**Hand-over note: submerged arc welding tractor for storage tanks**

I visited a rental firm that hires welding plant to tank builders. It needs a tractor to weld the fillet between a tank's shell and floor, and flat butt seams in the floor. Crews change weekly and nobody babies the kit. Plan on 200 a year.

**Work**
- Tanks from 5 m diameter, inside and outside, with shell seam caps up to 3 mm. Outside, the level ledge can be only 200 mm wide. No rail to lay.
- Wire at 40° into the fillet and upright on flat seams, both with 30 mm stick-out. The torch leans 10° either way along the seam.
- Fine adjustment while welding: 20 mm each way, across and in height.
- Welding speed 200 to 650 mm/min. Wire 2.4 to 4.8 mm, up to 2.5 m/min.
- Carries a 25 kg ISO 544 coil (300 mm bore, 100 mm wide) and 10 kg of flux.

**Connections**
- The customer's source gives up to 1,250 A through two 120 mm² cables with M12 lugs, and 110 V DC, 190 W, for the tractor.
- It drags 10 m of cable, about 180 N.

**Handling**
- 90 kg at most without wire and flux.
- Ready to weld, at most 1,200 mm long and 1,000 mm high.
- Hoisted loaded on one hook; pushed by hand between seams.

**Site and safety**
- Outdoors, with flux dust and showers.
- Worn pieces are changed at the depot with ordinary tools and stock bearings.
- Welding current must not stray through the frame and its earth.
- Emergency stop to ISO 13850.

**Cost:** €4,000 works cost at most.

**Our means:** machine shop, press and sheet shop, welding, painting and assembly. Suppliers offer castings, forgings, extrusions, plastic and rubber moulding, springs, gears, heat treatment, plating and circuit boards.

---

**What the tank asks of the tractor**

I expect about 88.5 kg bare. With coil and flux that is 123.5 kg, or 1,210 N. There are three governing cases:
- On the ledge only the wall-side wheels carry. They stand 160 mm from the chassis centreline, so the tractor tips outward with up to 1,210 × 0.16 = 194 N·m.
- Travelling, it pulls 180 N of cable plus about 90 N of rolling drag.
- On the hook, the column carries everything.

**Staying at the wall**

1. **A magnetic guide with two rollers follows the shell.** A seam sensor with a motorised slide would also follow it, but adds cost and does nothing against tipping.

2. **The guide sits high on the column.** Two ball-ended spindles push off the wall at 162 mm height and the magnets pull at 777 mm, so they need 194 / 0.615 = 315 N. Four magnets give 4 × 230 = 920 N at their 9 mm gap. A guide at deck height, about 160 mm, would have only the tyres' grip to pull against and need 1,210 N. The height limit leaves little room above, since the release lever already sweeps to 904 mm.

3. **Rollers at ±111 mm set the magnet gap.** Inside a 5 m tank the outer magnet edges come 4.5 mm closer, leaving 4.5 mm, enough for a 3 mm seam cap. An M16 jack screw pushes the guide off.

4. **The column stands on a hand slide with 70 mm of travel.** The guide fixes the column's distance from the wall; the slide sets the chassis's distance, and the spindles follow it.

**Fitting reel, box and torch into 1,200 mm**

5. **One swinging arm carries reel, box, hopper and head.** With reel (420), control box (312) and column slide in a row on a deck, the tractor would be 70 + 420 + 312 behind the column and about 530 ahead: over 1,330 mm. On the arm, reel and box overlap on opposite sides, giving about 1,060 mm. They also counterweigh the head.

6. **The arm is a 45 mm aluminium extrusion.** Reel and coil, about 30 kg at 277 mm from the clamp, stress it by only about 9 MPa. Its corner ports take the head's screws, and milled lands fit the clamp.

7. **The arm rises 100 mm on an M48 × 3 thread of the column.** Upright, with the arm 8 mm above its bottom stop, the tip would be 361 − 425 = 64 mm below the floor. Lifting 92 mm and raising the head slide 2 mm gives 30 mm stick-out; a 60 mm lift could not. Some 710 N × 23 mm × 0.16 takes 2.6 N·m, or 32 N at the handle before bush friction. The thread holds itself, where a rack could run down.

**Driving on two wheels**

8. **A chain carries the drive to the front axle.** On the ledge, 270 N of pull over 1,210 N needs a grip of 0.22. With the rear axle alone, one loaded tyre would need 0.45 on flux-strewn steel.

9. **A worm gear motor drives the rear axle.** It needs 270 N × 70 mm = 19 N·m and is rated at 25. At 3,000 / 1,350 = 2.22 rpm the 140 mm tyres give 977 mm/min. The controller holds the speed by the motor's encoder.

10. **A dog clutch frees the wheels for pushing,** since the wheels cannot turn the worm. The lever draws the sleeve back 6 mm, past dogs 5 mm long. A spring re-engages them within 30° of motor output.

11. **The C45 axles have 20 mm journals in sealed 6204 bearings.** A 605 N wheel load, 49 mm out, bends them by 38 MPa.

**Wire, flux and current**

12. **The feed roll is hardened, toothed steel.** A 460 N spring at 43 mm presses a roller at 27 mm from the arm's pivot: 730 N on the wire. I estimate 450 N of grip. The motor's 15 N·m gives 600 N, so the wire slips before the motor stalls. A second roller, set by a screw, straightens the wire.

13. **The live side ends at a 25 mm laminate plate and a laminate roll hub,** so the feed motor can be earthed. The reel turns on acetal, wall rollers have polyamide tyres, and spindle ends have laminate insulators. A current switch stops the weld if 10 A runs down the earth core.

14. **The torch tube is copper,** 25.4 mm in diameter. At its tapped end 306 mm² remains, so 1,250 A makes 4 A/mm². A brass extension joins it to a copper tip. Each wire size has its own screwed tip.

15. **Head settings are by hand.** Motors on them would cost money every hire pays for. Two slides use ground rods, aluminium carriages with bronze bushes, and bronze nuts; two clamped joints tilt head and torch.

**Making 200 a year**

- **Sheet steel, laser cut and bent:** chassis, hopper, box, guide housing. No press tools to pay off. Hopper and box are welded.
- **Wheels:** aluminium, sand cast and turned, parted at mid-plane with 2.5° draft; rubber is vulcanised on. A pattern suits 800 a year better than a die.
- **Turned steel:** axles, column, lift sleeve, reel spindle.
- **Milled:** end plates, carriages, arm clamp, head bracket, laminate plate. End plates are milled on their feet; the rods butt in wide recesses, so the carriage aligns them before tightening.
- **Bought:** gear motors, chain, sprockets, bearings, bushes, magnets, wall rollers, knobs, valve, switches and plugs.

**Cables and hoses**

- Welding cables, control cable and sense lead are gripped in twin clamps on the arm, which take the 180 N drag.
- Motor cables plug into the box's side; the travel cable enters the deck by a gland.
- Wire runs in a conduit hung from a stay.
- A stretch hose feeds flux, because the distance from valve to nozzle changes as the head tilts.

**Assembly and service**

1. Fit posts, handle, clutch lever and base slide to the chassis.
2. Slide clutch and gear motor onto the rear axle; lift both axles in from below. Close the chain, then fit cover, wheels and wall spindles.
3. Add table, socket, column, lift sleeve, clamp and arm.
4. Fit head slides, hopper arm, bracket, feed motor, feeder and torch.
5. Add hopper, stay, box and reel.
6. Fit the wall guide, then the lifting eye; test insulation and stop circuit.

For service, the feed roll comes off after one nut, once the wire is out. The axles drop out downwards with their blocks.

**Check against the brief**

- **5 m tanks, 3 mm caps:** guide clearance met on a true shell, 1.5 mm left over a cap. Dented shells, and steering round the curve by the spindles, are to be tested.
- **200 mm ledge, no rail:** missed for want of a safety line. The width is met over part of the base slide. The tyre needs 162 mm at one stop and 231 at the other, so 38 mm of travel is usable at a flat wall and about 30 mm round a 5 m tank. The crane must hold the tractor until the guide grips, and again before release. A safety line that does not conduct, from the lifting eye to the shell, must catch it if the magnets let go; how its anchor moves along has to be worked out.
- **40° fillet, 30 mm stick-out:** met, with 23 mm left downward.
- **Flat seams:** reach met. Away from the wall nothing steers the tractor, so the operator follows the seam with the cross slide, 28 mm each way; that and the flux flow are to be tested.
- **Torch lean 10°:** met; at the fillet 15° toward the slides, 45° away. On flat seams with the arm straight ahead, the flux nozzle stands 106 mm off the chassis, and 10° inward takes 409 × sin 10° = 71 mm of that. A handle on that end would stop it at about 6°, so the handle is at the rear. Leaning further inward means removing a stop screw and re-angling the cable lugs.
- **Fine adjustment 20 mm:** met at the fillet, with 25 across and 23 in height. Met upward on flat seams too: −64 + 92 + 2 = 30 mm leaves 23, so the tyres may squash by 3. A lift sleeve 12 mm shorter would leave only 11 there.
- **Travel speed:** top speed met, 977 mm/min; steadiness at 200 to be tested.
- **Wire:** speed met, 3.0 m/min with 2.4 mm wire; grip over the whole range to be tested.
- **Coil:** met; four bars on a 294 mm circle, 103 mm between the spiders.
- **10 kg of flux:** met down to flux of 1 kg/l. The hopper holds 8.6 litres above its slopes and 1.5 between them, 10.1 to the brim. One 20 mm narrower and 75 mm lower would hold 6.3 and need 1.6 kg/l. The extra width lies away from the wall, clear of the guide. Its shallow ends slope at 39°; flow to be tested.
- **Source and supply:** M12 terminal and power met, 110 V × 1.7 A = 187 W at rated load; starting peaks, and heating of the brass extension and the tip at 1,250 A, are to be tested.
- **Cable drag:** torque met, 19 of 25 N·m. With coil and flux used up, the tyres need a grip of up to 0.31 on the ledge; to be tested on spilt flux.
- **90 kg:** not shown yet. My estimate of 88.5 kg is so near the limit that the tractor must be weighed before release. The three carriages, all the slides' end plates and the head slides' back plates are aluminium, with bushes on the rods. In iron and steel they would weigh about 7.5 kg more: 88.5 + 7.5 = 96 kg.
- **Size:** met, about 1,060 long and, with the arm raised, 865 + 92 = 957 high at the hopper's rim.
- **One hook:** to be proof-loaded. The column's 7 mm retaining dog would see 31 MPa under the full 1,210 N. Hanging level, and the hook's room beside the wire conduit, are to be tested.
- **Pushing by hand:** met by the clutch; the handle has 70 mm of hand room below the reel.
- **Dust and showers:** to be tested. The axle and wire roller bearings and the travel motor are sealed, but the slide rods are open and need wiping and oil.
- **Depot repair:** met with 6204 and 6000 bearings; some need a small press.
- **Stray current:** to be tested.
- **Emergency stop:** not met yet, and to be tested; the latching button breaks both the 110 V line and the weld enable. The yellow background that the standard wants behind it isn't in the model yet; the panel overlay must get one.
- **€4,000:** not costed; pieces, bought parts and assembly must be priced before the design is released. Hand-set axes, the mechanical guide, bent sheet and sand-cast wheels serve it.

The model that follows does not have the safety line or the emergency stop's yellow background yet, and that holds up its release.

design.py (build123d, millimetres) builds the pieces and their assembly, and ends with product, the parts list, where each made piece names the folder of its shop programs. Its other words: bodies: what moves as one, the first standing still; joins: how the copies of a body hold; joints: a tree, each at 0 in the pose drawn; stops: copies that meet at the end of a range; couples: gears, screws, belts and cables; followers: pushed along until they touch; rolls: how it runs on the floor; springs: their two ends; cables: drawn only; order: each copy with the way it comes from, and how far; show: about six seconds of the product at work; along: threaded on before the wire is fixed; in_place: wound, tied or threaded where it sits; carries: the load of its use; yearly: how many are made in a year; spec: the ratings, loads, sizes and flows of such a product; drives: what moves each axis; tools: tool points with their payload. Part 1 of 5:

FILE: design.py
"""Submerged arc welding tractor with a magnetic wall guide, for the fillet between a tank's shell and its floor."""
import functools
import math

from build123d import *


X, Y, Z = Vector(1, 0, 0), Vector(0, 1, 0), Vector(0, 0, 1)
CUT = Mode.SUBTRACT
PITCH = {3: 0.5, 4: 0.7, 5: 0.8, 6: 1, 8: 1.25, 10: 1.5, 12: 1.75, 16: 2}  # ISO coarse threads
CLEAR = {3: 3.4, 4: 4.5, 5: 5.5, 6: 6.6, 8: 9, 10: 11, 12: 13, 16: 17}  # clearance holes
CBORE = {5: 10, 6: 11, 8: 15}  # counterbores for ISO 4762
THIN, LIGHT, SHEET, PLATE, THICK, BAR, INCH = 1.52, 2.28, 3.04, 6.35, 9.53, 19.05, 25.4  # stock thicknesses

# Chassis and wheels
CHASSIS_L, CHASSIS_W, SKIRT_Z, DECK_Z, CHASSIS_BEND = 490, 260, 30, 126, 3.5
UNDER_DECK = DECK_Z - SHEET
CHAIN_PITCH, CHAIN_RUN, SPROCKET_TEETH, CHAIN_Y = 9.525, 39, 18, 80  # ISO 606 06B-1
AXLE_X, AXLE_Z = CHAIN_RUN * CHAIN_PITCH / 2, 70
AXLE_D, AXLE_SHOULDER, AXLE_END, JOURNAL_D = 22.225, 104, 202, 20
SUPPORT_RING, CHAIN_TAKE_UP = (20, 28, 2), 1.5
TYRE_D, RIM_D, RIM_BORE, WHEEL_W, WHEEL_Y, HUB_D = 140, 92, 80, 40, 160, 36
SPOKES, SPOKE_W, SPOKE_T, DRAFT = 3, 19, 26, 2.5
AXLE_TURN = (30, 10)  # where the keys of the rear and the front axle point
KEY_W, KEY_DEPTH, WHEEL_KEY, SPROCKET_KEY, CLUTCH_KEY = 6, 3.5, 25, 20, 40  # DIN 6885 A
BLOCK_W, BLOCK_Z, BLOCK_SCREWS, BLOCK_Y, BLOCK_PAD = 64, 32, 15, AXLE_SHOULDER + BAR / 2, 3.4
HANDLE_Y, HANDLE_Z, HANDLE_OUT, HANDLE_D, HANDLE_GRIP = 63, 92, 52, 26, (30, 84)
DATA_PLATE, DATA_PLATE_AT = (126, 130), (157, -5)
GLAND_AT = (-105, 52)
POST_X, POST_Y, POST_SCREWS, SPINDLE_Z, WALL_Y = (-150, 180), 92, 17, 162, 311.5  # the rear post stands clear of the clutch lever
SPINDLE_L, INSULATOR_D, INSULATOR_L, BALL_UNIT_H = 260, 31.75, 46, 30.5  # the spindles follow the base slide all its way

# Travel drive
GEARBOX_W, GEARBOX_Y = 72, (-20, 40)
GEARBOX_SCREWS = [(x, y) for x in (-25, 25) for y in (GEARBOX_Y[0] + 10, GEARBOX_Y[1] - 10)]
TRAVEL_MOTOR_AT, GEARHEAD_L, TRAVEL_MOTOR_L = (GEARBOX_W / 2, sum(GEARBOX_Y) / 2, 16), 58, 112
OUTPUT_D, OUTPUT_Y, OUTPUT_T, OUTPUT_HUB, OUTPUT_SCREWS = 72, GEARBOX_Y[0] - 8, 7, 35, 31  # the dog plate's screws pass the crank disc at 3
DOGS, DOG_ANGLE, DOG_D, DOG_BORE, DOG_L, DOG_LEAD, DOG_PLATE_T = 12, 14, 50, 34, 5, 1, 6
DOG_Y, DOG_NECK, DOG_HEAD, DOG_FLANGE, DOG_THROW = OUTPUT_Y - DOG_PLATE_T - DOG_L, 33, 13.5, (31.5, 37), 7.5  # the crank draws the sleeve 6.2
CLUTCH_SPRING, CLUTCH_WASHER = (2.5, 39, 23, 36), (23, 39, 3)  # 42 N with the dogs in, 63 N with them out
CLUTCH_SEAT = SUPPORT_RING[2] + CLUTCH_WASHER[2] - AXLE_SHOULDER
DOG_SLEEVE_L, CLUTCH_KEY_Y = DOG_Y - CLUTCH_SEAT - DOG_THROW, DOG_Y - 3 - CLUTCH_KEY / 2
CLUTCH_AT, DIAL_D, DIAL_SCREWS, CLUTCH_HUB_Z, STEM_Z = (-198, -60), 56, 20, 129.4, 21.5
CRANK_R, CRANK_Z, CRANK_IN, CRANK_SWING = 12.7, 97, -25, 73  # out, the crank stands 8 degrees past centre

ROD_D, ROD_BORE, ROD_SEAT, ROD_SCREW_SEAT = 15.875, 15.97, 2, 5
ROD_BUSH, BUSH_SUNK = BAR, 1  # the bushes are as long as they are wide
LEAD_D, LEAD, LEAD_JOURNAL, NUT_D, NUT_L, NUT_SUNK = 16, 2, 12, 24, 25, 3
SLIDE_BACK, HANDWHEEL_D, HANDWHEEL_HUB = 17, 72, 20
BASE_W, BASE_RODS, BASE_SCREWS, BASE_FRONT, BASE_L, BASE_CARRIAGE, BASE_CARRIAGE_Y = 140, 50, 25, -112, 236, 128, -83
HEAD_SLIDE_W, HEAD_RODS, HEAD_SCREWS, END_T = 100, 34, 17, 12.7
CROSS_L, CROSS_CARRIAGE, CROSS_Z, CROSS_FACE, CROSS_SCREWS = 152, 70, 380, 35.5, 24
RISE_L, RISE_CARRIAGE, RISE_LUG, RISE_FOOT, RISE_FACE, RISE_KNOB, RISE_TRAVEL = 211, 80, 21, 288, 23.5, 25, 25
RISE_Z = RISE_FOOT + END_T + RISE_TRAVEL

# Column and arm
COLUMN_X, COLUMN_D, COLUMN_TOP, COLUMN_JOURNAL, LIFT_THREAD, LIFT_PITCH, LIFT_SHOULDER = -10, 50, 602, 44, 48, 3, 348
TABLE_Z, TABLE_BACK = 160, 55
FOOT_Z = TABLE_Z + PLATE
SOCKET_D, SOCKET_FLANGE, SOCKET_NECK, SOCKET_TOP, SOCKET_SCREWS, SWING_LOCK_Z = 70, 100, 56, 230, 30, 192
SWING_PIN_D, SWING_PIN_R, SWING_SLOT = 8, 14, 11  # the slot leaves the pin 1.5 a side, and the socket floats 1 on its screws
SLEEVE_D, SLEEVE_Z, SLEEVE_SKIRT, SLEEVE_NUT, RIB_PITCH, RIBS = 65, 238, 22, 18, 7, 12
LIFT_HANDLE_Z, KEEPER_GROOVE, KEEPER_W, KEEPER_SCREWS = 288, (350, 355), 28, [(x, 379) for x in (-7, 7)]
LIFT_BUSH, LIFT_BEARING = (55, 20), (70, 5)
CLAMP_Z, CLAMP_H, CLAMP_D, CLAMP_NECK, CLAMP_X = 364, 73, 76, 70, (-36, 22)
LIFT_LOCK_Z, LIFT_LOCK_BOSS, KEYWAY, KEYWAY_DEPTH, ARM_LAND = 403, 44, (390, 500), 4.4, 44.2
ARM, ARM_Y, ARM_Z, ARM_X, ARM_PORTS = 45, -60, 395, (-345, 138), 16
ARM_LAND_X = (CLAMP_X[0] - 1, CLAMP_X[1] + 1)
CAP_SCREWS = [(x, ARM_Z + z) for x in (-27, 13) for z in (-27.5, 27.5)]
SWING, SWING_RANGE = 16, 90
WELD_CABLE, CONTROL_CABLE, SENSE_LEAD = 20, 17, 4.5
GRIP_X, GRIP, GRIP_BORES, GRIP_COVER = -284, (30, 67, 37), 36, 3  # DIN 3015-3 twin clamps over and under the arm take the cables' drag
STAY_X, STAY_POST_TOP, STAY_TOP, STAY_ROD = 90, 604, 780, 12.7

# Head
HEAD_Y, HEAD_Z, HEAD_TILT, TORCH_TILT, TILT_RANGE = -57, 361, 35, 10, 45
TORCH_STOP = 15  # inward, a screw in the arc slot ends the torch's tilt before the lugs reach the slides
CROSS_X = ARM_X[1] + THICK + SLIDE_BACK
RISE_BACK = CROSS_X + CROSS_FACE
RISE_X = RISE_BACK + THICK + SLIDE_BACK
SWIVEL_D, SWIVEL_T, SWIVEL_SPIGOT, SWIVEL_SCREWS, TILT_PIN_R = 110, 21, 40, 26, 42
BRACKET_R, BRACKET_LEG, BRACKET_T, BRACKET_END, RIB_Z = 52, 16, 14, 176, (14, 22)
ROLL_X, FEED_MOTOR_X, FEED_MOTOR_D, FEED_BOSS, FEED_SCREWS, TILT_SLOT_R = 120, 138, 84, 40, (26, 33), 40
OIL_PLUG_Z, RATING_PLATE, GEARBOX_CORNER = 58, (46, 100, 130), 35
FEEDER_Y = 12
BRACKET_Y = FEEDER_Y + INCH
WIRE_D, WIRE_X, WIRE_Y, ROLL_D, ROLLER_D, ROLL_W, ROLL_BORE = 4, 25, -18, 48, 37, 19.8, 30
FEED_JOURNAL, FEED_SHAFT, HUB_KEY, HUB_KEY_Z, HUB_KEYWAY = 20, 16, 28, 10.5, 12  # DIN 6885 A 5 x 5
ROLLER_W, ROLLER_BORE = 16, 25.99  # two 6000 bearings
ROLL_MODULE, STUD_COLLAR, STUD_END, STUD_THREAD = 0.8, 10, 50, 18.5
ROLLER_OFF, ARM_PIVOT, LOWER_ROLLER_Z, FIXED_ROLLER_Z, ARM_BACK, ARM_W = 20, 27, -62, -92, 31, 39.8
KNOB_BAR_X, KNOB_Z, KNOB_BAR_SCREWS, KNOB_STUD = (101, 113), (-16, -72), (-44, -92), 25
PRESSURE_SPRING, SPRING_SEAT = (3.2, 17, 25, 29.5), 24  # 460 N, which the arm makes 730 N on the wire
PAD_D, KNOB_PILOT = 15.875, (6, 10)  # the lower knob sets its roller through a solid pad
GUIDE_BLOCK_Z, GUIDE_BLOCK_SCREWS, GUIDE_SCREWS = (48, 62), (-10, 41), (-1, 32)
TORCH_D, TORCH_TOP, TORCH_JOINT, TORCH_NOSE, TIP_END, STICK_OUT = 25.4, -132, -250, -373, -425, 10
TORCH_CLAMP_Z, TORCH_SCREWS, TERMINAL_X, NOZZLE_D, NOZZLE_OFF, NOZZLE_TURN = (-170, -138), 26, -34, 22.225, 32, 135
NOZZLE_WALL, NOZZLE_Z, HOLDER_T, HOLDER_ENDS, LUG_TURN = 1.5, (TIP_END + 16, TORCH_JOINT + 16), 12.7, (-21, NOZZLE_OFF + 19), 10
EXTENSION_FLATS, TIP_FLATS = (TORCH_JOINT - 32, TORCH_JOINT - 18), (TORCH_NOSE - 17, TORCH_NOSE - 3)

# Hopper, reel, control box
HOPPER_AT, HOPPER_TURN, HOPPER_IN, HOPPER_OFF, HOPPER_Z, THROAT = (241, 52), -13, (273, 137), -10, (550, 635, 865), 60  # its middle stands off the neck, away from the wall
HOPPER_ARM_Z, HOPPER_ARM_SCREWS, NECK_D, NECK_SPIGOT, VALVE_THREAD = (440, 478), (-90, -24), 50.8, 40, (33.25, 2.309)  # G1
THROTTLE_Z, SIEVE_Z, SIEVE_H, SIEVE_T, SIEVE_HANDLE = 520, 825, 20, 0.91, 96
ELBOW_Z, ELBOW_R, ELBOW_TURN, TAIL_L = -66, 16, 45, 24
REEL_X, REEL_D, REEL_Y, REEL_W, COIL_BORE, REEL_ROD, REEL_BAR, REEL_TURN, REEL_SPRING = -313, 420, -6, 103, 300, 6.35, 12.7, 18, (2.5, 30, 18, 26)
SPIDER_T, SPIDER_RIB, RIB_APEX, RIB_ANGLE, RIB_L = 4.76, 4.76, 160, 42, 50
BAR_CIRCLE, HUB_SPIGOT, HUB_FLANGE, HUB_BOLTS, REEL_FLOAT = 294, 8, (82, 12), 33, 2  # ISO 544 coils are 295 to 305 inside
BOX_AT, BOX_W, BOX_H, BOX_D, BOX_CORNER, PANEL_Y = (-255, -243, 477.5), 312, 238, 140, 14, 12
PAD_BOLTS, PAD_SCREWS = (0, 40), [(x, ARM_Z - BOX_AT[2] + z) for x in (-20, 60) for z in (-13, 13)]
PANEL_SCREWS = [(x, z) for x in (-144, 144) for z in (-87, 87)]
DIALS, DISPLAY_Z, DIAL_Z, DISPLAY, DIGIT, DIGIT_X = (-83, 0, 83), 80, 40, (52, 20), (14, 20), 55
KEYS, KEY_Z, KEY_CAP = (-92, -54, -16, 22, 80, 98, 116), -13, 14
LAMPS = [(x + d, 60) for x in DIALS for d in (-3, 22)] + [(-111, 2 - 9 * k) for k in range(4)] + [(x, z) for x in (-77, -39, -1) for z in (-5, -21)]
BUTTON_Z, START_X, STOP_X, INCH_X, MUSHROOM_X = -70, -101, -67, (-24, 12), 81
PLUG_Y, MOTOR_PLUG_Z, CONTROL_PLUG_Z, FUSE_Z, EARTH_AT = 100, (-8, -43), -85, (55, 25), [(65, 85), (118, 88)]
SOCKETS, SOCKET_PLATES = [(20, z) for z in MOTOR_PLUG_Z] + [(24, CONTROL_PLUG_Z)], {20: (33, 25), 24: (36, 28)}  # their square flanges, and the centres of the screws
DRAINS = [(x, 75) for x in (-120, 120)]
PANEL_EARTH, FILM_T, FRAME_T, FRAME_Y = (42, -95), 0.25, 4.76, PANEL_Y + THIN
OVERLAY_Y = PANEL_Y - 2 * FILM_T
PANEL_BOARD, PANEL_BOARD_Z, BOARD_T, STANDOFF = (262, 140), 30, 1.6, 12
PANEL_POSTS = [(x, z) for x in (-122, -41, 41, 122) for z in (92, 20, -33)]
DRIVE_BOARD, DRIVE_BOARD_AT = (150, 110), (-20, 35)
TERMINAL_BLOCKS, PULSE_PLUGS = (-54, -32, -14, 52), [(x, 40) for x in (-38, -22)]  # 110 V, travel motor, feed motor, weld enable; the motors' encoders
TRIP_AT, TRIP_SCREWS, TRIP_WINDOW, TRIP_PLUG = (100, -20), 18, 15, (14, 40)  # the switch that watches the earth core
RIBBON = ["+12V", "GND", "TRAVEL_PWM", "FEED_PWM", "TRAVEL_REVERSE", "FEED_REVERSE", "WELD", "OVERLOAD", "TRAVEL_PULSES", "FEED_PULSES"]  # its cores
RIBBON_AT, LINK_AT, BUTTON_PLUGS = ((35, 40), (-41, 15)), (110, 10), [(x, -32) for x in (START_X, STOP_X, *INCH_X)]
DRIVE_POSTS = [(x, z) for x in (-69, 0, 69) for z in (-49, 49)]

# Wall guide
COLLAR_Z, COLLAR_H, COLLAR_D, UPRIGHT_Y, UPRIGHT_W, UPRIGHT_TOP, COLLAR_SCREWS = 536, 36, 66, 42, 75, 735, 18
EAR_W, EAR_Y, EAR_SUNK = 24, -42, 5
FORK_Z, FORK_GAP, FORK_W, FORK_SCREWS, HANGER_TOP, HANGER_SCREWS = (605, 695), (642, 663), 31.75, ((0, 668), (-21, 645), (21, 645)), 835, (752, 800)
FORK_FOOT = (58, 26)
GUIDE_AT, GUIDE_L, GUIDE_H, GUIDE_D = (-37, 230, 777.5), 420, 135, 70
MAGNETS, MAGNET_SCREWS, MAGNET_GAP = (-162, -60, 60, 162), [(0, 0), (-16, -16), (16, -16), (-16, 16), (16, 16)], 9  # inside a 5 m tank 4.5 is left, for the 3 mm cap of a shell seam
WALL_ROLLER_X, WALL_ROLLER_Y, JACK_AT, JACK_Y, JACK_TURN, JACK_GAP = 111, 58, (-15, 42), -42, 15, 7.5
YOKE_SPACER, YOKE_T = 12.7, 15.88
YOKE_Y = LIGHT + YOKE_SPACER


# ---------------------------------------------------------------- features

HOLES = []  # the holes and threads of the piece in hand


def piece(material=None, finish=None, bought=None, **facts):
    """Gives a piece its material and finish, or the name that it is sold by, and its list of holes and threads."""
    def described(make):
        @functools.cache
        @functools.wraps(make)
        def built(*sizes):
            HOLES.clear()
            part = make(*sizes)
            part.holes = list(HOLES)
            source = {"bought": bought.format(*sizes)} if bought else {"folder": make.__name__.removeprefix("make_")}
            threads = [{"male": h["kind"] == "male", "d": h["d"], "pitch": h["pitch"], "from": list(h["at"]), "to": list(Vector(h["at"]) + Vector(h["way"]) * h["depth"])} for h in HOLES if "pitch" in h]
            part.facts = {k: v for k, v in {**source, "material": material, "finish": finish, "threads": threads, **facts}.items() if v}
            return part
        return built
    return described


def at(point, way=Z, x=None):
    """A place whose z points along way."""
    return Location(Plane(point, x_dir=x, z_dir=way))


def polar(r, degrees):
    return r * math.cos(math.radians(degrees)), r * math.sin(math.radians(degrees))


def swung(point, degrees):
    """A point of a sketch, turned about its origin."""
    return tuple(Vector(point).rotate(Axis.Z, degrees))[:2]


def across(axis, value):
    """The sketch plane square to an axis: (y, z) facing +x, (x, z) facing -y, or (x, y) facing +z."""
    return {"x": Plane((value, 0, 0), Y, X), "y": Plane((0, value, 0), X, -Y), "z": Plane((0, 0, value), X, Z)}[axis]


def block(x, y, z, mode=Mode.ADD):
    with Locations(tuple(sum(span) / 2 for span in (x, y, z))):
        Box(*(abs(b - a) for a, b in (x, y, z)), mode=mode)


def boss(d, point, way, length, mode=Mode.ADD):
    with Locations(at(point, way)):
        Cylinder(d / 2, length, align=(Align.CENTER, Align.CENTER, Align.MIN), mode=mode)


def outline(plane, points):
    """A polygon; a third number rounds that corner."""
    with BuildSketch(plane) as sketch:
        with BuildLine():
            Polyline(*(p[:2] for p in points), close=True)
        make_face()
        for u, v, *radius in points:
            if radius and radius[0]:
                fillet(sketch.vertices().sort_by_distance((u, v, 0))[0], radius[0])
    return sketch.sketch


def rounded(u, v, r=0):
    return [(u[0], v[0], r), (u[1], v[0], r), (u[1], v[1], r), (u[0], v[1], r)]


def prism(plane, points, length, mode=Mode.ADD):
    extrude(outline(plane, points), amount=length, dir=plane.z_dir, mode=mode)


def slot(plane, length, width, depth, mode=CUT):
    """A round-ended slot along the plane's x, sunk under the plane."""
    with BuildSketch(plane) as sketch:
        SlotOverall(length, width)
    extrude(sketch.sketch, amount=depth, dir=-plane.z_dir, mode=mode)


def arc_slot(plane, r, middle, half, width, depth):
    with BuildSketch(plane) as sketch:
        SlotArc(Edge.make_three_point_arc(*(polar(r, middle + k * half) for k in (-1, 0, 1))), width)
    extrude(sketch.sketch, amount=depth, dir=-plane.z_dir, mode=CUT)


def turned(*points, edge=0.5, mode=Mode.ADD):
    """Revolves a half section of (diameter, z) about z. Square outside corners are chamfered by edge, or by their third number."""
    ring = [Vector(p[0] / 2, p[1]) for p in points]
    sense = sum(a.cross(b).Z for a, b in zip(ring, ring[1:] + ring[:1]))
    section = []
    for k, p in enumerate(ring):
        before, after = ring[k - 1] - p, ring[(k + 1) % len(ring)] - p
        size = points[k][2] if len(points[k]) > 2 else edge
        square = p.X > 0 and abs(before.normalized().dot(after.normalized())) < 0.01 and after.cross(before).Z * sense > 0
        fits = min(before.length, after.length) > size + 0.25
        section += [p + before.normalized() * size, p + after.normalized() * size] if size and square and fits else [p]
    revolve(outline(Plane.XZ, [(p.X, p.Y) for p in section]), Axis.Z, mode=mode)


def tube(bore, d, z0, z1, edge=0.5):
    turned((bore, z0), (d, z0), (d, z1), (bore, z1), edge=edge)


def note(kind, d, point, way, depth, **more):
    HOLES.append({"kind": kind, "d": d, "at": tuple(point), "way": tuple(way), "depth": depth, **more})


def drilled(d, point, way, depth, kind="drill"):
    boss(d, point, way, depth, CUT)
    note(kind, d, point, way, depth)


def countersink(d, point, way, depth):
    with Locations(at(point, way)):
        Cone(d / 2, d / 2 - depth, depth, align=(Align.CENTER, Align.CENTER, Align.MIN), mode=CUT)
    note("sink", d, point, way, depth)


def seat(d, point, way, depth):
    """A reamed or bored H7 hole with a lead-in."""
    drilled(d, point, way, depth, "seat")
    countersink(d + 1, point, way, 1)


def tapped(d, point, way, depth, blind=True, fine=None):
    boss(d, point, way, depth, CUT)
    if blind:
        boss(round(d - PITCH[d] + 0.01, 1), point, way, depth + 3 * PITCH[d], CUT)
    note("tap", d, point, way, depth, pitch=fine or PITCH[d], blind=blind)


def counterbored(d, point, way, depth):
    drilled(CLEAR[d], point, way, depth)
    drilled(CBORE[d], point, way, d + 0.5, "flat")


def thread(d, z0, z1, male=True, pitch=None):
    """A thread on a turned piece, which starts at z0."""
    note("male" if male else "female", d, (0, 0, z0), Z * math.copysign(1, z1 - z0), abs(z1 - z0), pitch=pitch or PITCH[d])


def flats(width, z0, z1):
    """Two spanner flats on a turned piece, facing x."""
    for side in (-1, 1):
        block((side * width / 2, side * width), (-width, width), (z0, z1), CUT)


def folded(points, t, r):
    """The section of a bent sheet whose inside runs along points, turning left."""
    line = [Vector(p) for p in points]
    normals = [(b - a).normalized().cross(Z) for a, b in zip(line, line[1:])]
    outer = [p + (m + n) * (t / (1 + m.dot(n))) for p, m, n in zip(line, normals[:1] + normals, normals + normals[-1:])]
    radii = lambda radius: [0] + [radius] * (len(line) - 2) + [0]
    return [(p.X, p.Y, q) for p, q in zip(line, radii(r))] + [(p.X, p.Y, q) for p, q in zip(outer, radii(r + t))][::-1]


def tray(length, width, depth, t, r, plane=Plane.XY):
    """A sheet with four flanges folded under the plane. The long flanges cover the corners, where the seams are welded."""
    for run, span, reach, turn in ((length, width, length / 2, 0), (width, length, width / 2 - t - 0.2, 90)):
        side, inside = plane.location * Rot(0, 0, turn), span / 2 - t
        flat = run / 2 - t - r - 1
        prism(Plane(side * across("x", -flat).location), folded([(inside, -depth), (inside, -t), (-inside, -t), (-inside, -depth)], t, r), 2 * flat)
        for y in (inside + t, -inside):
            prism(Plane(side * across("y", y).location), rounded((-reach, reach), (-depth, -t - r - 1)), t)


# ---------------------------------------------------------------- standard parts

def shank(d, length):
    turned((0, 0), (d, 0, 0), (d, -length), (0, -length), edge=d / 10)


def hexagon(width, z, height, mode=Mode.ADD):
    prism(across("z", z), [polar(width / math.sqrt(3), 60 * k) for k in range(6)], height, mode)


HEAD = {3: (5.5, 2.5), 4: (7, 3), 5: (8.5, 4), 6: (10, 5), 8: (13, 6), 10: (16, 8), 12: (18, 10)}  # cap screws: head, key
NUT = {3: (5.5, 2.4), 4: (7, 3.2), 5: (8, 4.7), 6: (10, 5.2), 8: (13, 6.8), 10: (16, 8.4), 12: (18, 10.8), 16: (24, 14.8)}  # flats, height
WASHER = {6: (6.4, 12, 1.6), 8: (8.4, 16, 1.6), 12: (13, 24, 2.5), 16: (17, 30, 3)}
LARGE_WASHER = {5: (5.3, 15, 1), 6: (6.4, 18, 1.6), 8: (8.4, 24, 2)}
BEARINGS = {6000: (10, 26, 8), 6204: (20, 47, 14)}


@piece(finish="zinc steel", bought="ISO4762 M{}x{}")
def make_cap_screw(d, length):
    with BuildPart() as screw:
        shank(d, length)
        turned((0, 0), (HEAD[d][0], 0, 0), (HEAD[d][0], d), (0, d), edge=d / 10)
        hexagon(HEAD[d][1], 0.45 * d, d, CUT)
    return screw.part


@piece(finish="zinc steel", bought="ISO7380 M{}x{}")
def make_button_screw(d, length):
    head, key = {3: (5.7, 2), 4: (7.6, 2.5), 5: (9.5, 3), 6: (10.5, 4), 8: (14, 5)}[d]
    with BuildPart() as screw:
        shank(d, length)
        turned((0, 0), (head, 0), (head, 0.08 * d), (0.88 * head, 0.24 * d), (0.8 * d, 0.55 * d), (0, 0.55 * d), edge=0)
        hexagon(key, 0.15 * d, d, CUT)
    return screw.part


@piece(finish="zinc steel", bought="ISO10642 M{}x{}")
def make_countersunk_screw(d, length):
    with BuildPart() as screw:
        turned((0, 0), (2.24 * d, 0), (d, -0.62 * d), (d, -length), (0, -length), edge=d / 10)
        hexagon(HEAD[d][1] - 1, -0.44 * d, d, CUT)
    return screw.part


@piece(finish="blackened steel", bought="ISO4026 M{}x{}")
def make_set_screw(d, length):
    with BuildPart() as screw:
        shank(d, length)
        hexagon(d / 2, -0.39 * length, length, CUT)
    return screw.part


@piece(finish="zinc steel", bought="ISO4017 M{}x{}")
def make_hexagon_bolt(d, length):
    with BuildPart() as bolt:
        shank(d, length)
        hexagon(NUT[d][0], 0, 0.625 * d)
    return bolt.part


def hexagon_nut(d, width, height, insert=0):
    with BuildPart() as nut:
        hexagon(width, 0, height)
        turned((d, 0), (width, 0), (1.2 * width, width / 12), (1.2 * width, height - width / 12), (width, height), (d, height), edge=0, mode=Mode.INTERSECT)
        if insert:
            turned((d, height), (0.94 * width, height), (0.94 * width, height + 0.6 * insert), (0.8 * width, height + insert), (d, height + insert), edge=0)
    return nut.part


@piece(finish="zinc steel", bought="ISO4032 M{}")
def make_nut(d):
    return hexagon_nut(d, *NUT[d])


@piece(finish="zinc steel", bought="ISO4035 M{}")
def make_thin_nut(d):
    return hexagon_nut(d, NUT[d][0], d / 2)


@piece(finish="zinc steel", bought="ISO10511 M{}")
def make_lock_nut(d):
    return hexagon_nut(d, *NUT[d], {3: 1.6, 4: 1.8}.get(d, 0.3 * d))


@piece(finish="zinc steel", bought="ISO7089 M{}")
def make_washer(d):
    with BuildPart() as washer:
        tube(*WASHER[d][:2], 0, WASHER[d][2], 0)
    return washer.part


@piece("steel", "zinc steel", "large washer ISO7093 M{}")
def make_large_washer(d):
    with BuildPart() as washer:
        tube(*LARGE_WASHER[d][:2], 0, LARGE_WASHER[d][2], 0)
    return washer.part


@piece("steel", "zinc steel", "serrated flange nut M4, class 8, zinc plated")
def make_serrated_nut():
    with BuildPart() as nut:
        hexagon(7, 0, 4.6)
        turned((0, 0), (10, 0), (10, 0.8), (7, 1.5), (0, 1.5), edge=0)
        tapped(4, (0, 0, 0), Z, 4.6, False)
    return nut.part


def ring_terminal(hole, ring, barrel, length):
    """A flat ring with its barrel along x."""
    with BuildPart() as terminal:
        tube(hole, ring, 0, 0.8, 0)
        block((ring / 2 - 1, ring / 2 + 5), (-1.7, 1.7), (0, 0.8))
        boss(barrel, (ring / 2 + 3.5, 0, barrel / 2 - 0.4), X, length)
    return terminal.part


@piece("copper", "tin", "insulated ring lug M4 for 1.5 mm2 wire", grams=0.8)
def make_earth_terminal():
    return ring_terminal(4.3, 8.5, 4.9, 10.5)


@piece("copper", "#3a3a3c plastic", "ring terminal M12 with in-line fuse holder and fuse 1 A, 250 V", grams=12)
def make_sense_terminal():
    return ring_terminal(13, 22, 8, 30)


@piece("steel", "zinc steel", "{} {} x {} x {}")
def make_ring(kind, bore, d, length):
    with BuildPart() as ring:
        tube(bore, d, 0, length, 0.3)
    return ring.part


@piece("bearing steel 100Cr6", "steel", "hardened dowel pin {} m6 x {}, ISO 8734")
def make_hard_dowel(d, length):
    with BuildPart() as dowel:
        tube(0, d, 0, length, d / 10)
    return dowel.part


@piece("steel", "blackened steel", "set screw ISO 4028 M10 x 16, dog point 7 x 5, with locking patch")
def make_dog_screw():
    with BuildPart() as screw:
        turned((0, 0), (10, 0), (10, -11), (7, -11), (7, -16), (0, -16), edge=0.6)
        hexagon(5, -4, 4, CUT)
        thread(10, -11, 0)
    return screw.part


@piece("spring steel", "blackened steel", "slotted spring pin ISO 8752 4 x {}")
def make_spring_pin(length):
    with BuildPart() as pin:
        tube(2.4, 4, -length / 2, length / 2, 0)
        block((0, 3), (-0.3, 0.3), (-length, length), CUT)
    return pin.part


@piece("steel C45", "steel", "parallel key DIN6885 A {0} x {0} x {1}")
def make_key(width, length):
    with BuildPart() as key:
        slot(Plane((width, 0, 0), Z, X), length, width, width, Mode.ADD)
    return key.part


@piece("bearing steel 100Cr6", "steel", "BEARING {}-2RS, greased, sealed on both sides")
def make_bearing_ring(number, outer):  # the seals keep flux and rain out
    bore, d, width = BEARINGS[number]
    split = bore + 0.32 * (d - bore)
    with BuildPart() as ring:
        tube(*((split + 0.2, d) if outer else (bore, split)), 0, width, 0.3)
    return ring.part


@piece(finish="steel", bought="STANDOFF M3x12")
def make_standoff():
    with BuildPart() as standoff:
        tube(3, 4.2, 0, STANDOFF, 0)
    return standoff.part


@piece("steel", "copper", "weld stud ISO 13918 PT M4 x 10")
def make_weld_stud():
    with BuildPart() as stud:
        turned((0, 0), (5.5, 0, 0), (5.5, 1, 0), (4, 1), (4, 10), (0, 10), edge=0.4)
        thread(4, 10, 1)
    return stud.part


@piece("steel", "zinc steel", "ground shoulder bolt 10 x {}, thread M8")
def make_shoulder_screw(length):
    with BuildPart() as screw:
        turned((0, 7), (16, 7), (16, 0), (9.98, 0), (9.98, -length, 0), (8, -length), (8, -length - 13), (0, -length - 13))
        hexagon(5, 3, 5, CUT)
        thread(8, -length, -length - 13)
    return screw.part


def eye_bolt(d):
    length, collar, outer, inner, top = {8: (13, 20, 36, 20, 36), 16: (27, 35, 63, 35, 62)}[d]
    with BuildPart() as bolt:
        shank(d, length)
        turned((0, 0), (collar, 0), (collar, collar / 6), (collar / 4, collar / 3), (0, collar / 3), edge=0)
        with Locations(at((0, 0, top - outer / 2), Y)):
            Torus((outer + inner) / 4, (outer - inner) / 4)
        thread(d, 0, -length)
    return bolt.part


@piece("forged steel C15E", "zinc steel", "forged lifting eye M16, zinc plated")
def make_lifting_eye():
    return eye_bolt(16)


@piece("forged steel C15E", "blackened steel", "forged lifting eye M8, black")
def make_stay_eye():
    return eye_bolt(8)


def lobed(d, lobes, depth, z, height):
    """A grip with round flutes."""
    with BuildSketch(across("z", z)) as grip:
        Circle(d / 2)
        flute = 0.85 * d / lobes
        with PolarLocations(d / 2 + flute - depth, lobes):
            Circle(flute, mode=CUT)
        fillet(grip.vertices(), 0.7 * depth)
    extrude(grip.sketch, amount=height)


@piece("bakelite", "black plastic", "lobed handwheel 72, {} lobes, bore 12, for a 4 mm pin")
def make_handwheel(lobes):
    with BuildPart() as wheel:
        turned((0, 0), (26, 0), (28, HANDWHEEL_HUB - 4), (50, HANDWHEEL_HUB), (0, HANDWHEEL_HUB))
        lobed(HANDWHEEL_D, lobes, 30 / lobes, HANDWHEEL_HUB, 15)
        turned((0, 35), (56, 35), (52, 38), (46, 38), (44, 36), (26, 36), (22, 38), (0, 38), edge=0)
        boss(LEAD_JOURNAL, (0, 0, 0), Z, HANDWHEEL_HUB + 1, CUT)
        boss(4, (-20, 0, HANDWHEEL_HUB / 2), X, 40, CUT)
    return wheel.part


@piece("bakelite", "black plastic", "fluted knob {}, stud M{} x {}")
def make_stud_knob(d, stud, length):
    with BuildPart() as knob:
        shank(stud, length)
        turned((0, 0), (0.75 * d, 0), (0.8 * d, 0.14 * d), (0, 0.14 * d))
        lobed(d, 10, d / 25, 0.14 * d, 0.34 * d)
        turned((0, 0.48 * d), (0.84 * d, 0.48 * d), (0.74 * d, 0.52 * d), (0, 0.52 * d), edge=0)
        thread(stud, 0, -length)
    return knob.part


@piece("steel", "zinc steel", "wing screw DIN 316 M4 x 10")
def make_thumb_screw():
    with BuildPart() as screw:
        shank(4, 10)
        turned((0, 0), (8, 0), (6, 4.6), (0, 4.6), edge=0)
        for side in (-1, 1):
            prism(across("y", 0.9), [(side * 2, 1), (side * 4, 1), (side * 11, 5, 2.5), (side * 8, 11.5, 2.5), (side * 2, 4.5)], 1.8)
        thread(4, 0, -10)
    return screw.part


@piece("bakelite", "black plastic", "star knob 56, M16 threaded bush")
def make_star_knob():
    with BuildPart() as knob:
        tube(0, 28, 0, 14)
        lobed(56, 7, 4, 14, 16)
        tapped(16, (0, 0, 0), Z, 18)
    return knob.part


@piece("bakelite", "black plastic", "ball knob 25, M8 thread")
def make_ball_knob():
    with BuildPart() as knob:
        with Locations((0, 0, 10)):
            Sphere(12.5)
        block((-13, 13), (-13, 13), (-5, 0), CUT)
        tapped(8, (0, 0, 0), Z, 12)
    return knob.part


@piece("zinc", "#7d828a paint", "clamping lever {}, stud M12 x {}, dog point 8 x {}")
def make_clamping_lever(reach, length, dog):
    with BuildPart() as lever:
        shank(12, length - dog)
        boss(8, (0, 0, -length), Z, length)
        turned((0, 0), (19, 0), (19, 6), (22, 6), (20, 22), (0, 22), edge=1)
        prism(across("y", 6), [(0, 10), (reach - 5, 18, 3), (reach + 2, 19, 2), (reach + 1, 26.5, 3), (0, 21)], 12)
        thread(12, 0, dog - length)
    return lever.part


@piece("sintered bronze", "bronze", "flanged sintered bush 12 x 16 x 14, flange 20 x 2")
def make_slide_bush():
    with BuildPart() as bush:
        turned((LEAD_JOURNAL, 2), (20, 2), (20, 0), (16.03, 0), (16.03, -12), (LEAD_JOURNAL, -12), edge=0.3)
    return bush.part


# ---------------------------------------------------------------- chassis and travel drive

BLUE, CREAM, BLACK, RUST = "#2f7cc4 paint", "#d9d8c4 paint", "#1e1e20 paint", "#5e4638 paint"
STEEL, FREE_STEEL, ALUMINIUM, LAMINATE = "mild steel S235", "free-cutting steel 11SMnPb30", "aluminium 6061-T6", "phenolic laminate"
BLOCKS = [(x, y) for x in (-AXLE_X, AXLE_X) for y in (-BLOCK_Y, BLOCK_Y)]
REAR_BOLTS, FRONT_BOLTS = ([(x + d, y) for x, y in pair for d in (-BLOCK_SCREWS, BLOCK_SCREWS)] for pair in (BLOCKS[:2], BLOCKS[2:]))
BASE_BOLTS = [(COLUMN_X + x, y) for x in (-BASE_SCREWS, BASE_SCREWS) for y in (BASE_FRONT + BAR / 2, BASE_FRONT + BASE_L - BAR / 2)]
POST_BOLTS = [(x + d, POST_Y) for x in POST_X for d in (-POST_SCREWS, POST_SCREWS)]
GEARBOX_BOLTS = [(x - AXLE_X, y) for x, y in GEARBOX_SCREWS]
DIAL_BOLTS = [(CLUTCH_AT[0] + d, CLUTCH_AT[1]) for d in (-DIAL_SCREWS, DIAL_SCREWS)]


@piece(STEEL, BLUE)
def make_chassis():
    with BuildPart() as chassis:
        tray(CHASSIS_L, CHASSIS_W, DECK_Z - SKIRT_Z, SHEET, CHASSIS_BEND, across("z", DECK_Z))
        for x in (-AXLE_X, AXLE_X):  # the axles are lifted in from below
            slot(Plane((x, -CHASSIS_W, AXLE_Z - 30), Z, -Y), 92, 32, 2 * CHASSIS_W)
        holes = [(CLEAR[6], *p) for p in REAR_BOLTS + BASE_BOLTS + POST_BOLTS + GEARBOX_BOLTS] + [(CLEAR[5], *p) for p in DIAL_BOLTS]
        for d, x, y in holes + [(28.4, *CLUTCH_AT), (16.3, *GLAND_AT)]:
            boss(d, (x, y, DECK_Z), -Z, SHEET, CUT)
        for x, y in FRONT_BOLTS:  # the front axle slides to tension the chain
            slot(Plane((x, y, DECK_Z), X, Z), CLEAR[6] + 2 * CHAIN_TAKE_UP, CLEAR[6], SHEET)
        for y in (-HANDLE_Y, HANDLE_Y):
            boss(CLEAR[8], (-CHASSIS_L / 2, y, HANDLE_Z), X, SHEET, CUT)  # at the rear, out of the flux nozzle's way
    return chassis.part


@piece(STEEL, BLUE)
def make_bottom_cover():
    half_l, half_w = CHASSIS_L / 2 - SHEET - 1, CHASSIS_W / 2 - SHEET - 0.5
    with BuildPart() as cover:
        prism(across("z", 0), rounded((-half_l, half_l), (-half_w, half_w), 3), THIN)
        for x, y in BLOCKS[:2]:
            boss(CLEAR[5], (x, y, 0), Z, THIN, CUT)
        for x, y in BLOCKS[2:]:
            slot(Plane((x, y, THIN), X, Z), CLEAR[5] + 2 * CHAIN_TAKE_UP, CLEAR[5], THIN)
    return cover.part


@piece("aluminium 5052-H32", "#b9b4a4 paint")
def make_data_plate():
    with BuildPart() as plate:
        prism(across("z", 0), rounded(*((-s / 2, s / 2) for s in DATA_PLATE), 3), 0.61)
    return plate.part


@piece("steel", "#38383a paint", "tubular steel bow handle 26 round with grip, 126 centres, M8 inserts", grams=300)
def make_handle():
    with BuildPart() as handle:
        with BuildLine() as path:
            FilletPolyline((0, -HANDLE_Y), (HANDLE_OUT, -HANDLE_Y), (HANDLE_OUT, HANDLE_Y), (0, HANDLE_Y), radius=18)
        with BuildSketch(Plane((0, -HANDLE_Y, 0), z_dir=X)):
            Circle(HANDLE_D / 2)
        sweep(path=path.line)
        boss(HANDLE_GRIP[0], (HANDLE_OUT, -HANDLE_GRIP[1] / 2, 0), Y, HANDLE_GRIP[1])
        for y in (-HANDLE_Y, HANDLE_Y):
            tapped(8, (0, y, 0), X, 17)
    return handle.part


@piece(finish="black plastic", bought="GLAND M16")
def make_gland():
    with BuildPart() as gland:
        hexagon(19, 0, 3.5)
        turned((0, -8), (16, -8), (16, 0), (15.2, 0), (15.2, 5.5), (21.2, 5.5), (21.2, 19), (15.2, 25), (0, 25), edge=0)
        boss(8, (0, 0, -8), Z, 33, CUT)
    return gland.part


def wheel_casting(stock=0):
    """Rim, hub and spokes, drafted from the middle plane; stock is left on what is turned."""
    half, draft = WHEEL_W / 2 + stock, 1 if stock else 0
    lean = (half - SPOKE_T / 2) * math.tan(math.radians(DRAFT))
    side = [(0, half), (HUB_D / 2 - 1 - lean, half), (HUB_D / 2 - 1, SPOKE_T / 2, 3), (RIM_BORE / 2, SPOKE_T / 2, 3), (RIM_BORE / 2 + lean, half), (RIM_D / 2 + stock, half)]
    with BuildPart() as casting:
        revolve(outline(Plane.XZ, side + [(RIM_D / 2 + stock + draft, 0)] + [(p[0], -p[1], *p[2:]) for p in side[::-1]]), Axis.Z)
        with BuildSketch() as windows:
            Circle(RIM_BORE / 2 - 1.5)
            Circle(HUB_D / 2 + 0.5, mode=CUT)
            with PolarLocations(RIM_BORE / 4, SPOKES):
                Rectangle(RIM_BORE / 2, SPOKE_W, mode=CUT)
            fillet(windows.vertices(), 4)
        for way in (Z, -Z):
            for window in windows.faces():
                extrude(window if way.Z > 0 else -window, amount=half + 1, dir=way, taper=-DRAFT, mode=CUT)
    return casting.part


@piece("aluminium A356", "#a39a92 paint")
def make_wheel():
    casting = wheel_casting()
    with BuildPart() as wheel:
        add(casting)
        seat(JOURNAL_D, (0, 0, WHEEL_W / 2), -Z, WHEEL_W)
        block((0, JOURNAL_D / 2 + 2.8), (-KEY_W / 2, KEY_W / 2), (-WHEEL_W, WHEEL_W), CUT)
    return wheel.part


@piece("rubber NR", "#3b3836 rubber")
def make_tyre():
    half, r = WHEEL_W / 2, TYRE_D / 2
    side = [(RIM_D / 2, half), (r, half, 4), (r, 5, 1.5), (r - 9, 1.5, 1)]  # the groove runs on a rail
    with BuildPart() as tyre:
        revolve(outline(Plane.XZ, side + [(p[0], -p[1], *p[2:]) for p in side[::-1]]), Axis.Z)
    return tyre.part


AXLE_KEYS = [(JOURNAL_D - 0.02, z, WHEEL_KEY) for z in (1 - WHEEL_Y, WHEEL_Y - 1)] + [(AXLE_D, CHAIN_Y - 10, SPROCKET_KEY), (AXLE_D, CLUTCH_KEY_Y, CLUTCH_KEY)]


@piece("steel C45", "blackened steel")
def make_axle():
    hub_end = WHEEL_Y + WHEEL_W / 2 - 2
    step = AXLE_SHOULDER - SUPPORT_RING[2]
    half = [(AXLE_D, step, 0), (JOURNAL_D + 0.01, step), (JOURNAL_D + 0.01, AXLE_SHOULDER + 14), (JOURNAL_D - 0.02, AXLE_SHOULDER + 16),
            (JOURNAL_D - 0.02, hub_end), (9.4, hub_end), (9.4, hub_end + 4), (12, hub_end + 4), (12, AXLE_END, 1.2), (0, AXLE_END)]
    with BuildPart() as axle:
        turned(*half, *((p[0], -p[1], *p[2:]) for p in half[::-1]))
        for side in (-1, 1):
            thread(12, side * AXLE_END, side * (hub_end + 4))
        for d, z, length in AXLE_KEYS:
            slot(Plane((d / 2 - KEY_DEPTH + KEY_W, 0, z), Z, X), length, KEY_W, KEY_W)
    return axle.part


@piece(FREE_STEEL, "zinc steel")
def make_wheel_spacer():
    with BuildPart() as spacer:
        tube(JOURNAL_D + 0.2, 27, 0, WHEEL_Y - WHEEL_W / 2 - AXLE_SHOULDER - 14)
    return spacer.part


@piece(ALUMINIUM, "aluminium")
def make_bearing_block():
    top, bottom = UNDER_DECK - AXLE_Z, BLOCK_Z - AXLE_Z
    with BuildPart() as housing:
        block((-BLOCK_W / 2, BLOCK_W / 2), (bottom, top), (-BAR, 0))
        block((-BLOCK_W / 2, BLOCK_W / 2), (bottom, 28), (-BAR - BLOCK_PAD, -BAR))  # closes the axle's slot in the skirt against flux
        drilled(40, (0, 0, 0), -Z, BAR + BLOCK_PAD, "pocket")
        seat(47, (0, 0, 0), -Z, 14)  # 6204
        for x in (-BLOCK_SCREWS, BLOCK_SCREWS):
            tapped(6, (x, top, -BAR / 2), -Y, 15)
        tapped(5, (0, bottom, -BAR / 2), Y, 9.5)
    return housing.part


SPROCKET_R = CHAIN_PITCH / 2 / math.sin(math.pi / SPROCKET_TEETH)


@piece("steel C45", "steel", "sprocket 06B-1, 18 teeth, bore 22.225, keyway 6")
def make_sprocket():
    with BuildPart() as sprocket:
        with BuildSketch(Plane.XY.offset(-2.65)):
            Circle(SPROCKET_R + 2)
            with PolarLocations(SPROCKET_R, SPROCKET_TEETH):
                Circle(3.3, mode=CUT)
                Polygon((-1.2, -3), (3, -4.4), (3, 4.4), (-1.2, 3), align=None, mode=CUT)
        extrude(amount=5.3)
        boss(42, (0, 0, 0), -Z, 22)
        boss(AXLE_D, (0, 0, 3), -Z, 25, CUT)
        block((0, AXLE_D / 2 + 2.8), (-KEY_W / 2, KEY_W / 2), (-22, 3), CUT)
        tapped(6, (0, 21, -14), -Y, 12, False)
    return sprocket.part


@piece("steel", "grey steel", "roller chain 06B-1, simplex, 96 pitches", grams=375)
def make_chain():
    half = [(k * CHAIN_PITCH - AXLE_X, SPROCKET_R) for k in range(CHAIN_RUN)] + [Vector(AXLE_X, 0) + Vector(polar(SPROCKET_R, 90 - 360 * k / SPROCKET_TEETH)) for k in range(SPROCKET_TEETH // 2)]
    with BuildPart() as chain:
        with BuildSketch(Plane.XY.offset(2.9), Plane.XY.offset(-5.4)):
            SlotCenterToCenter(2 * AXLE_X, 2 * SPROCKET_R + 8.2)
            SlotCenterToCenter(2 * AXLE_X, 2 * SPROCKET_R - 8.2, mode=CUT)
        extrude(amount=2.5)
        with Locations(*(Vector(p) * side for p in half for side in (1, -1))):
            Cylinder(3.175, 5.8)
    return chain.part


TRAVEL_MOTOR = "sealed worm gear motor 110 V DC 0.4 A, 3000 rpm, gearbox 1350:1, 40 N m, hollow flanged output, Hall encoder 12 V"
FEED_MOTOR = "permanent-magnet gear motor 110 V DC 1 A, 3000 rpm, gearbox 150:1, 20 N m, Hall encoder 12 V"
OUTPUT_BOLTS = [polar(OUTPUT_SCREWS, 45 + 90 * k) for k in range(4)]


@piece("aluminium", BLACK, TRAVEL_MOTOR, grams=3400)
def make_travel_motor():  # a spur stage and a throated worm pair in oil, with its own bearings and lip seals
    half, top, (x, y, z) = GEARBOX_W / 2, UNDER_DECK - AXLE_Z, TRAVEL_MOTOR_AT
    with BuildPart() as motor:
        prism(across("y", GEARBOX_Y[1]), [(-half, -half, 20), (half, -half, 20), (half, top, 2), (-half, top, 2)], GEARBOX_Y[1] - GEARBOX_Y[0])
        for d, length in ((66, GEARHEAD_L), (62, GEARHEAD_L + TRAVEL_MOTOR_L - 12), (54, GEARHEAD_L + TRAVEL_MOTOR_L)):
            boss(d, (x - 1, y, z), X, length + 1)
        boss(OUTPUT_HUB + 0.1, (0, GEARBOX_Y[0], 0), Y, GEARBOX_Y[1] - GEARBOX_Y[0], CUT)
        for u, v in GEARBOX_SCREWS:
            tapped(6, (u, v, top), -Z, 12)
    return motor.part


@piece("steel", "steel", TRAVEL_MOTOR, grams=450)
def make_travel_motor_shaft():  # the axle passes through it without touching
    bore, spigot, back = AXLE_D + 1.3, DOG_BORE - 0.05, OUTPUT_Y + OUTPUT_T
    with BuildPart() as shaft:
        turned((bore, OUTPUT_Y - 3), (spigot, OUTPUT_Y - 3), (spigot, OUTPUT_Y), (OUTPUT_D, OUTPUT_Y), (OUTPUT_D, back), (OUTPUT_HUB, back), (OUTPUT_HUB, GEARBOX_Y[1]), (bore, GEARBOX_Y[1]))
        for x, y in OUTPUT_BOLTS:
            tapped(5, (x, y, OUTPUT_Y), Z, OUTPUT_T, False)
    return shaft.part


def clutch_dog():
    """A radial dog on +x, with a lead-in on each flank."""
    with BuildPart() as dog:
        with BuildSketch():
            Circle(DOG_D / 2)
            Circle(DOG_BORE / 2, mode=CUT)
            Polygon((0, 0), polar(DOG_D, -DOG_ANGLE / 2), polar(DOG_D, DOG_ANGLE / 2), align=None, mode=Mode.INTERSECT)
        extrude(amount=DOG_L)
        chamfer(dog.edges().group_by(Axis.Z)[-1].filter_by(GeomType.LINE), DOG_LEAD)
    return dog.part


@piece("steel C45", "blackened steel")
def make_dog_plate():
    dog = clutch_dog()
    with BuildPart() as plate:
        turned((DOG_BORE, -DOG_PLATE_T), (OUTPUT_D, -DOG_PLATE_T), (OUTPUT_D, 0), (DOG_BORE, 0, 0))
        with PolarLocations(0, DOGS):
            add(dog)
        for x, y in OUTPUT_BOLTS:
            drilled(CLEAR[5], (x, y, 0), -Z, DOG_PLATE_T)
    return plate.part


@piece("steel C45", "blackened steel")
def make_dog_sleeve():  # the crank only draws it back; the spring lets it drop in at the next gap
    dog, bore, (front, back) = clutch_dog(), AXLE_D + 0.07, DOG_FLANGE
    with BuildPart() as sleeve:
        turned((bore, -DOG_SLEEVE_L), (DOG_NECK, -DOG_SLEEVE_L), (DOG_NECK, -back), (DOG_D, -back), (DOG_D, -front), (DOG_NECK, -front), (DOG_NECK, -DOG_HEAD), (DOG_D, -DOG_HEAD), (DOG_D, 0, 0), (bore, 0))
        with PolarLocations(0, DOGS):
            add(dog)
        block((0, AXLE_D / 2 + 2.7), (-KEY_W / 2 - 0.03, KEY_W / 2 + 0.03), (-DOG_SLEEVE_L, 0), CUT)
    return sleeve.part


def coil_spring(wire, d, fitted, free):
    with BuildPart() as spring:
        tube(d - 2 * wire, d, 0, fitted, 0)
    return spring.part


@piece("spring steel", "zinc steel")
def make_clutch_spring():
    return coil_spring(*CLUTCH_SPRING)

@piece("brass C360", "chrome")
def make_clutch_bush():
    low = CRANK_Z + 6 - DECK_Z
    with BuildPart() as bush:
        turned((12, 3), (DIAL_D, 3), (DIAL_D, 0), (28, 0), (28, low), (12, low))
        arc_slot(across("z", low + 4.5), CRANK_R, CRANK_IN - CRANK_SWING / 2, CRANK_SWING / 2 - 1.4, 8.6, 4.5)  # the crank pin ends the throw here
        for x in (-DIAL_SCREWS, DIAL_SCREWS):
            drilled(CLEAR[5], (x, 0, 3), -Z, 3)
    return bush.part


@piece(FREE_STEEL, "blackened steel")
def make_clutch_shaft():
    with BuildPart() as shaft:
        turned((0, CRANK_Z), (40, CRANK_Z), (40, CRANK_Z + 6), (11.95, CRANK_Z + 6), (11.95, CLUTCH_HUB_Z + 12), (0, CLUTCH_HUB_Z + 12))
        drilled(7.98, (*polar(CRANK_R, CRANK_IN), CRANK_Z), Z, 6, "seat")
        drilled(4, (0, -6, CLUTCH_HUB_Z + 6), Y, 12)
    return shaft.part


@piece(FREE_STEEL, "chrome")
def make_clutch_hub():
    with BuildPart() as hub:
        turned((12, 0), (INCH, 0), (INCH, 28, 1.5), (0, 28), (0, 13), (12, 13))
        drilled(4, (0, -INCH / 2, 6), Y, INCH)
        drilled(9, (-INCH / 2, 0, STEM_Z), X, 19.5, "seat")
    return hub.part


@piece(FREE_STEEL, "chrome")
def make_clutch_stem():
    with BuildPart() as stem:
        turned((0, -53), (9.04, -53), (9.04, -36), (THICK, -35), (THICK, 35, 0), (6.2, 35), (6.2, 37.5), (8, 37.5), (8, 46, 0.9), (0, 46))
        thread(8, 46, 37.5)
    return stem.part


@piece(STEEL, RUST)
def make_guide_post():
    height = SPINDLE_Z - DECK_Z
    with BuildPart() as post:
        prism(across("y", INCH / 2), [(-25, 0), (25, 0), (25, height + 18, 16), (-25, height + 18, 16)], INCH)
        tapped(16, (0, -INCH / 2, height), Y, INCH, False)
        for x in (-POST_SCREWS, POST_SCREWS):
            tapped(6, (x, 0, 0), Z, 15)
    return post.part


@piece(finish="blackened steel", bought=f"ROD M16x{SPINDLE_L}")
def make_guide_spindle():
    with BuildPart() as rod:
        tube(0, 16, -SPINDLE_L, 0, 1.2)
    return rod.part


@piece(LAMINATE, "#34302e plastic")
def make_spindle_insulator():  # keeps the welding current that returns through the tank out of the frame
    with BuildPart() as insulator:
        tube(0, INSULATOR_D, 0, INSULATOR_L)
        tapped(16, (0, 0, 0), Z, 19)
        tapped(8, (0, 0, INSULATOR_L), -Z, 14)
    return insulator.part


@piece("steel", "zinc steel", "ball transfer unit 32, stud M8 x 12, 100 kg", grams=140)
def make_ball_unit():
    with BuildPart() as unit:
        shank(8, 12)
        turned((0, 0), (28, 0), (32, 2), (32, BALL_UNIT_H - 10.5), (24, BALL_UNIT_H - 6.5), (0, BALL_UNIT_H - 6.5))
        with Locations((0, 0, BALL_UNIT_H - 11)):
            Sphere(11)
        thread(8, 0, -12)
    return unit.part


# ---------------------------------------------------------------- slides: z along the screw, y away from the back

def end_plate(width, thickness, rods, screws, top):
    """Milled square on its foot. The rods butt in wide recesses, and are screwed tight when the carriage has been run up to align them."""
    prism(across("z", 0), [(-width / 2, -SLIDE_BACK), (width / 2, -SLIDE_BACK), (width / 2, top, 3), (-width / 2, top, 3)], thickness)
    seat(16, (0, 0, thickness), -Z, thickness)
    for side in (-1, 1):
        drilled(16.5, (side * rods, 0, thickness), -Z, ROD_SEAT, "flat")
        drilled(CLEAR[8], (side * rods, 0, 0), Z, thickness)
        drilled(CBORE[8], (side * rods, 0, 0), Z, ROD_SCREW_SEAT, "flat")
        tapped(6, (side * screws, -SLIDE_BACK, thickness / 2), Y, 15)


@piece(ALUMINIUM, RUST)
def make_base_end_plate():
    with BuildPart() as plate:
        end_plate(BASE_W, BAR, BASE_RODS, BASE_SCREWS, SLIDE_BACK - 1)
    return plate.part


@piece(ALUMINIUM, "#453c38 paint")
def make_head_end_plate():
    with BuildPart() as plate:
        end_plate(HEAD_SLIDE_W, END_T, HEAD_RODS, HEAD_SCREWS, SLIDE_BACK)
    return plate.part


def carriage(width, length, rods, face):
    block((-width / 2, width / 2), (1 - SLIDE_BACK, face), (0, length))
    drilled(21, (0, 0, 0), Z, length)
    seat(NUT_D, (0, 0, 0), Z, NUT_L + NUT_SUNK)
    for x in (-rods, rods):
        seat(ROD_BUSH, (x, 0, 0), Z, length)


def bush_places(slide, length, rods):
    """Two bushes on each rod, pressed in from the carriage's ends."""
    return [slide * at((x, 0, z), way) for x in (-rods, rods) for z, way in ((BUSH_SUNK, Z), (length - BUSH_SUNK, -Z))]


@piece("sintered bronze", "bronze", "sintered bush 15.875 x 19.05 x 19.05")
def make_rod_bush():
    with BuildPart() as bush:
        tube(ROD_BORE, ROD_BUSH + 0.04, 0, ROD_BUSH, 0.3)
    return bush.part


SOCKET_BOLTS = [(x, y) for x in (-SOCKET_SCREWS, SOCKET_SCREWS) for y in (-SOCKET_SCREWS, SOCKET_SCREWS)]


@piece(ALUMINIUM, RUST)
def make_base_carriage():
    with BuildPart() as slide:
        carriage(BASE_W, BASE_CARRIAGE, BASE_RODS, SLIDE_BACK)
        for x, y in SOCKET_BOLTS:
            tapped(8, (x, SLIDE_BACK, y - BASE_CARRIAGE_Y), -Y, 16)
    return slide.part


@piece(ALUMINIUM, "#453c38 paint")
def make_cross_carriage():
    with BuildPart() as slide:
        carriage(HEAD_SLIDE_W, CROSS_CARRIAGE, HEAD_RODS, CROSS_FACE)
        for x in (-HEAD_SCREWS, HEAD_SCREWS):
            for z in (-CROSS_SCREWS, CROSS_SCREWS):
                tapped(6, (x, CROSS_FACE, CROSS_CARRIAGE / 2 + z), -Y, 13)
    return slide.part


@piece(ALUMINIUM, "#8a6e55 paint")
def make_rise_carriage():
    with BuildPart() as slide:
        carriage(HEAD_SLIDE_W, RISE_CARRIAGE, HEAD_RODS, RISE_FACE)
        for side in (-1, 1):  # the rods show between two lugs
            prism(across("y", 14), rounded((side * 22, side * 70), (RISE_LUG, RISE_CARRIAGE - RISE_LUG), 7), 14 + SLIDE_BACK, CUT)
            for z in (-SWIVEL_SCREWS, SWIVEL_SCREWS):
                tapped(6, (side * HEAD_SCREWS, RISE_FACE, HEAD_Z - RISE_Z + z), -Y, 12)
    return slide.part


def back_plate(length, mounts):
    block((-HEAD_SLIDE_W / 2, HEAD_SLIDE_W / 2), (-SLIDE_BACK - THICK, -SLIDE_BACK), (0, length))
    for x in (-HEAD_SCREWS, HEAD_SCREWS):
        for z in (END_T / 2, length - END_T / 2):
            drilled(CLEAR[6], (x, -SLIDE_BACK, z), -Y, THICK)
    for x, z in mounts:
        drilled(CLEAR[6], (x, -SLIDE_BACK, z), -Y, THICK)
        countersink(13.44, (x, -SLIDE_BACK, z), -Y, 4)


CROSS_MOUNTS = [(ARM_Z - CROSS_Z + x, CROSS_L / 2 + ARM_Y - HEAD_Y + z) for x in (-ARM_PORTS, ARM_PORTS) for z in (-ARM_PORTS, ARM_PORTS)]
RISE_MOUNTS = [(x, CROSS_Z - RISE_FOOT + z) for x in (-CROSS_SCREWS, CROSS_SCREWS) for z in (-HEAD_SCREWS, HEAD_SCREWS)]


@piece(ALUMINIUM, "#453c38 paint")
def make_cross_back_plate():
    with BuildPart() as plate:
        back_plate(CROSS_L, CROSS_MOUNTS)
    return plate.part


@piece(ALUMINIUM, RUST)
def make_rise_back_plate():
    with BuildPart() as plate:
        back_plate(RISE_L, RISE_MOUNTS)
        for y in HOPPER_ARM_SCREWS:
            tapped(8, (HEAD_Y - y, -SLIDE_BACK, sum(HOPPER_ARM_Z) / 2 - RISE_FOOT), -Y, THICK, False)
    return plate.part


BASE_ROD_L, CROSS_ROD_L, RISE_ROD_L = (length - 2 * (plate - ROD_SEAT) for length, plate in ((BASE_L, BAR), (CROSS_L, END_T), (RISE_L, END_T)))


def slide_rod(length):
    with BuildPart() as rod:
        tube(0, ROD_D, 0, length)
        tapped(8, (0, 0, 0), Z, 17)
        tapped(8, (0, 0, length), -Z, 17)
    return rod.part


@piece("hardened shaft steel", "steel")
def make_base_rod():
    return slide_rod(BASE_ROD_L)


@piece("hardened shaft steel", "steel")
def make_cross_rod():
    return slide_rod(CROSS_ROD_L)


@piece("hardened shaft steel", "steel")
def make_rise_rod():
    return slide_rod(RISE_ROD_L)


def lead_screw(length, plate, neck, stop=None):
    """M16 between the flanges of the two bushes, or from a shoulder that stops the nut; the handwheel sits neck beyond the plate at z = 0."""
    first, last, journal = plate + 2.1, length - plate - 2.1, LEAD_JOURNAL - 0.05
    start = [(BAR, first), (BAR, stop), (13, stop), (13, stop + 4), (LEAD_D, stop + 4)] if stop else [(LEAD_D, first)]
    with BuildPart() as screw:
        turned((0, -neck - HANDWHEEL_HUB), (journal, -neck - HANDWHEEL_HUB), (journal, first), *start, (LEAD_D, last), (journal, last), (journal, length - 1), (0, length - 1))
        thread(LEAD_D, last, start[-1][1])
        drilled(4, (-journal / 2, 0, -neck - HANDWHEEL_HUB / 2), X, journal)
    return screw.part
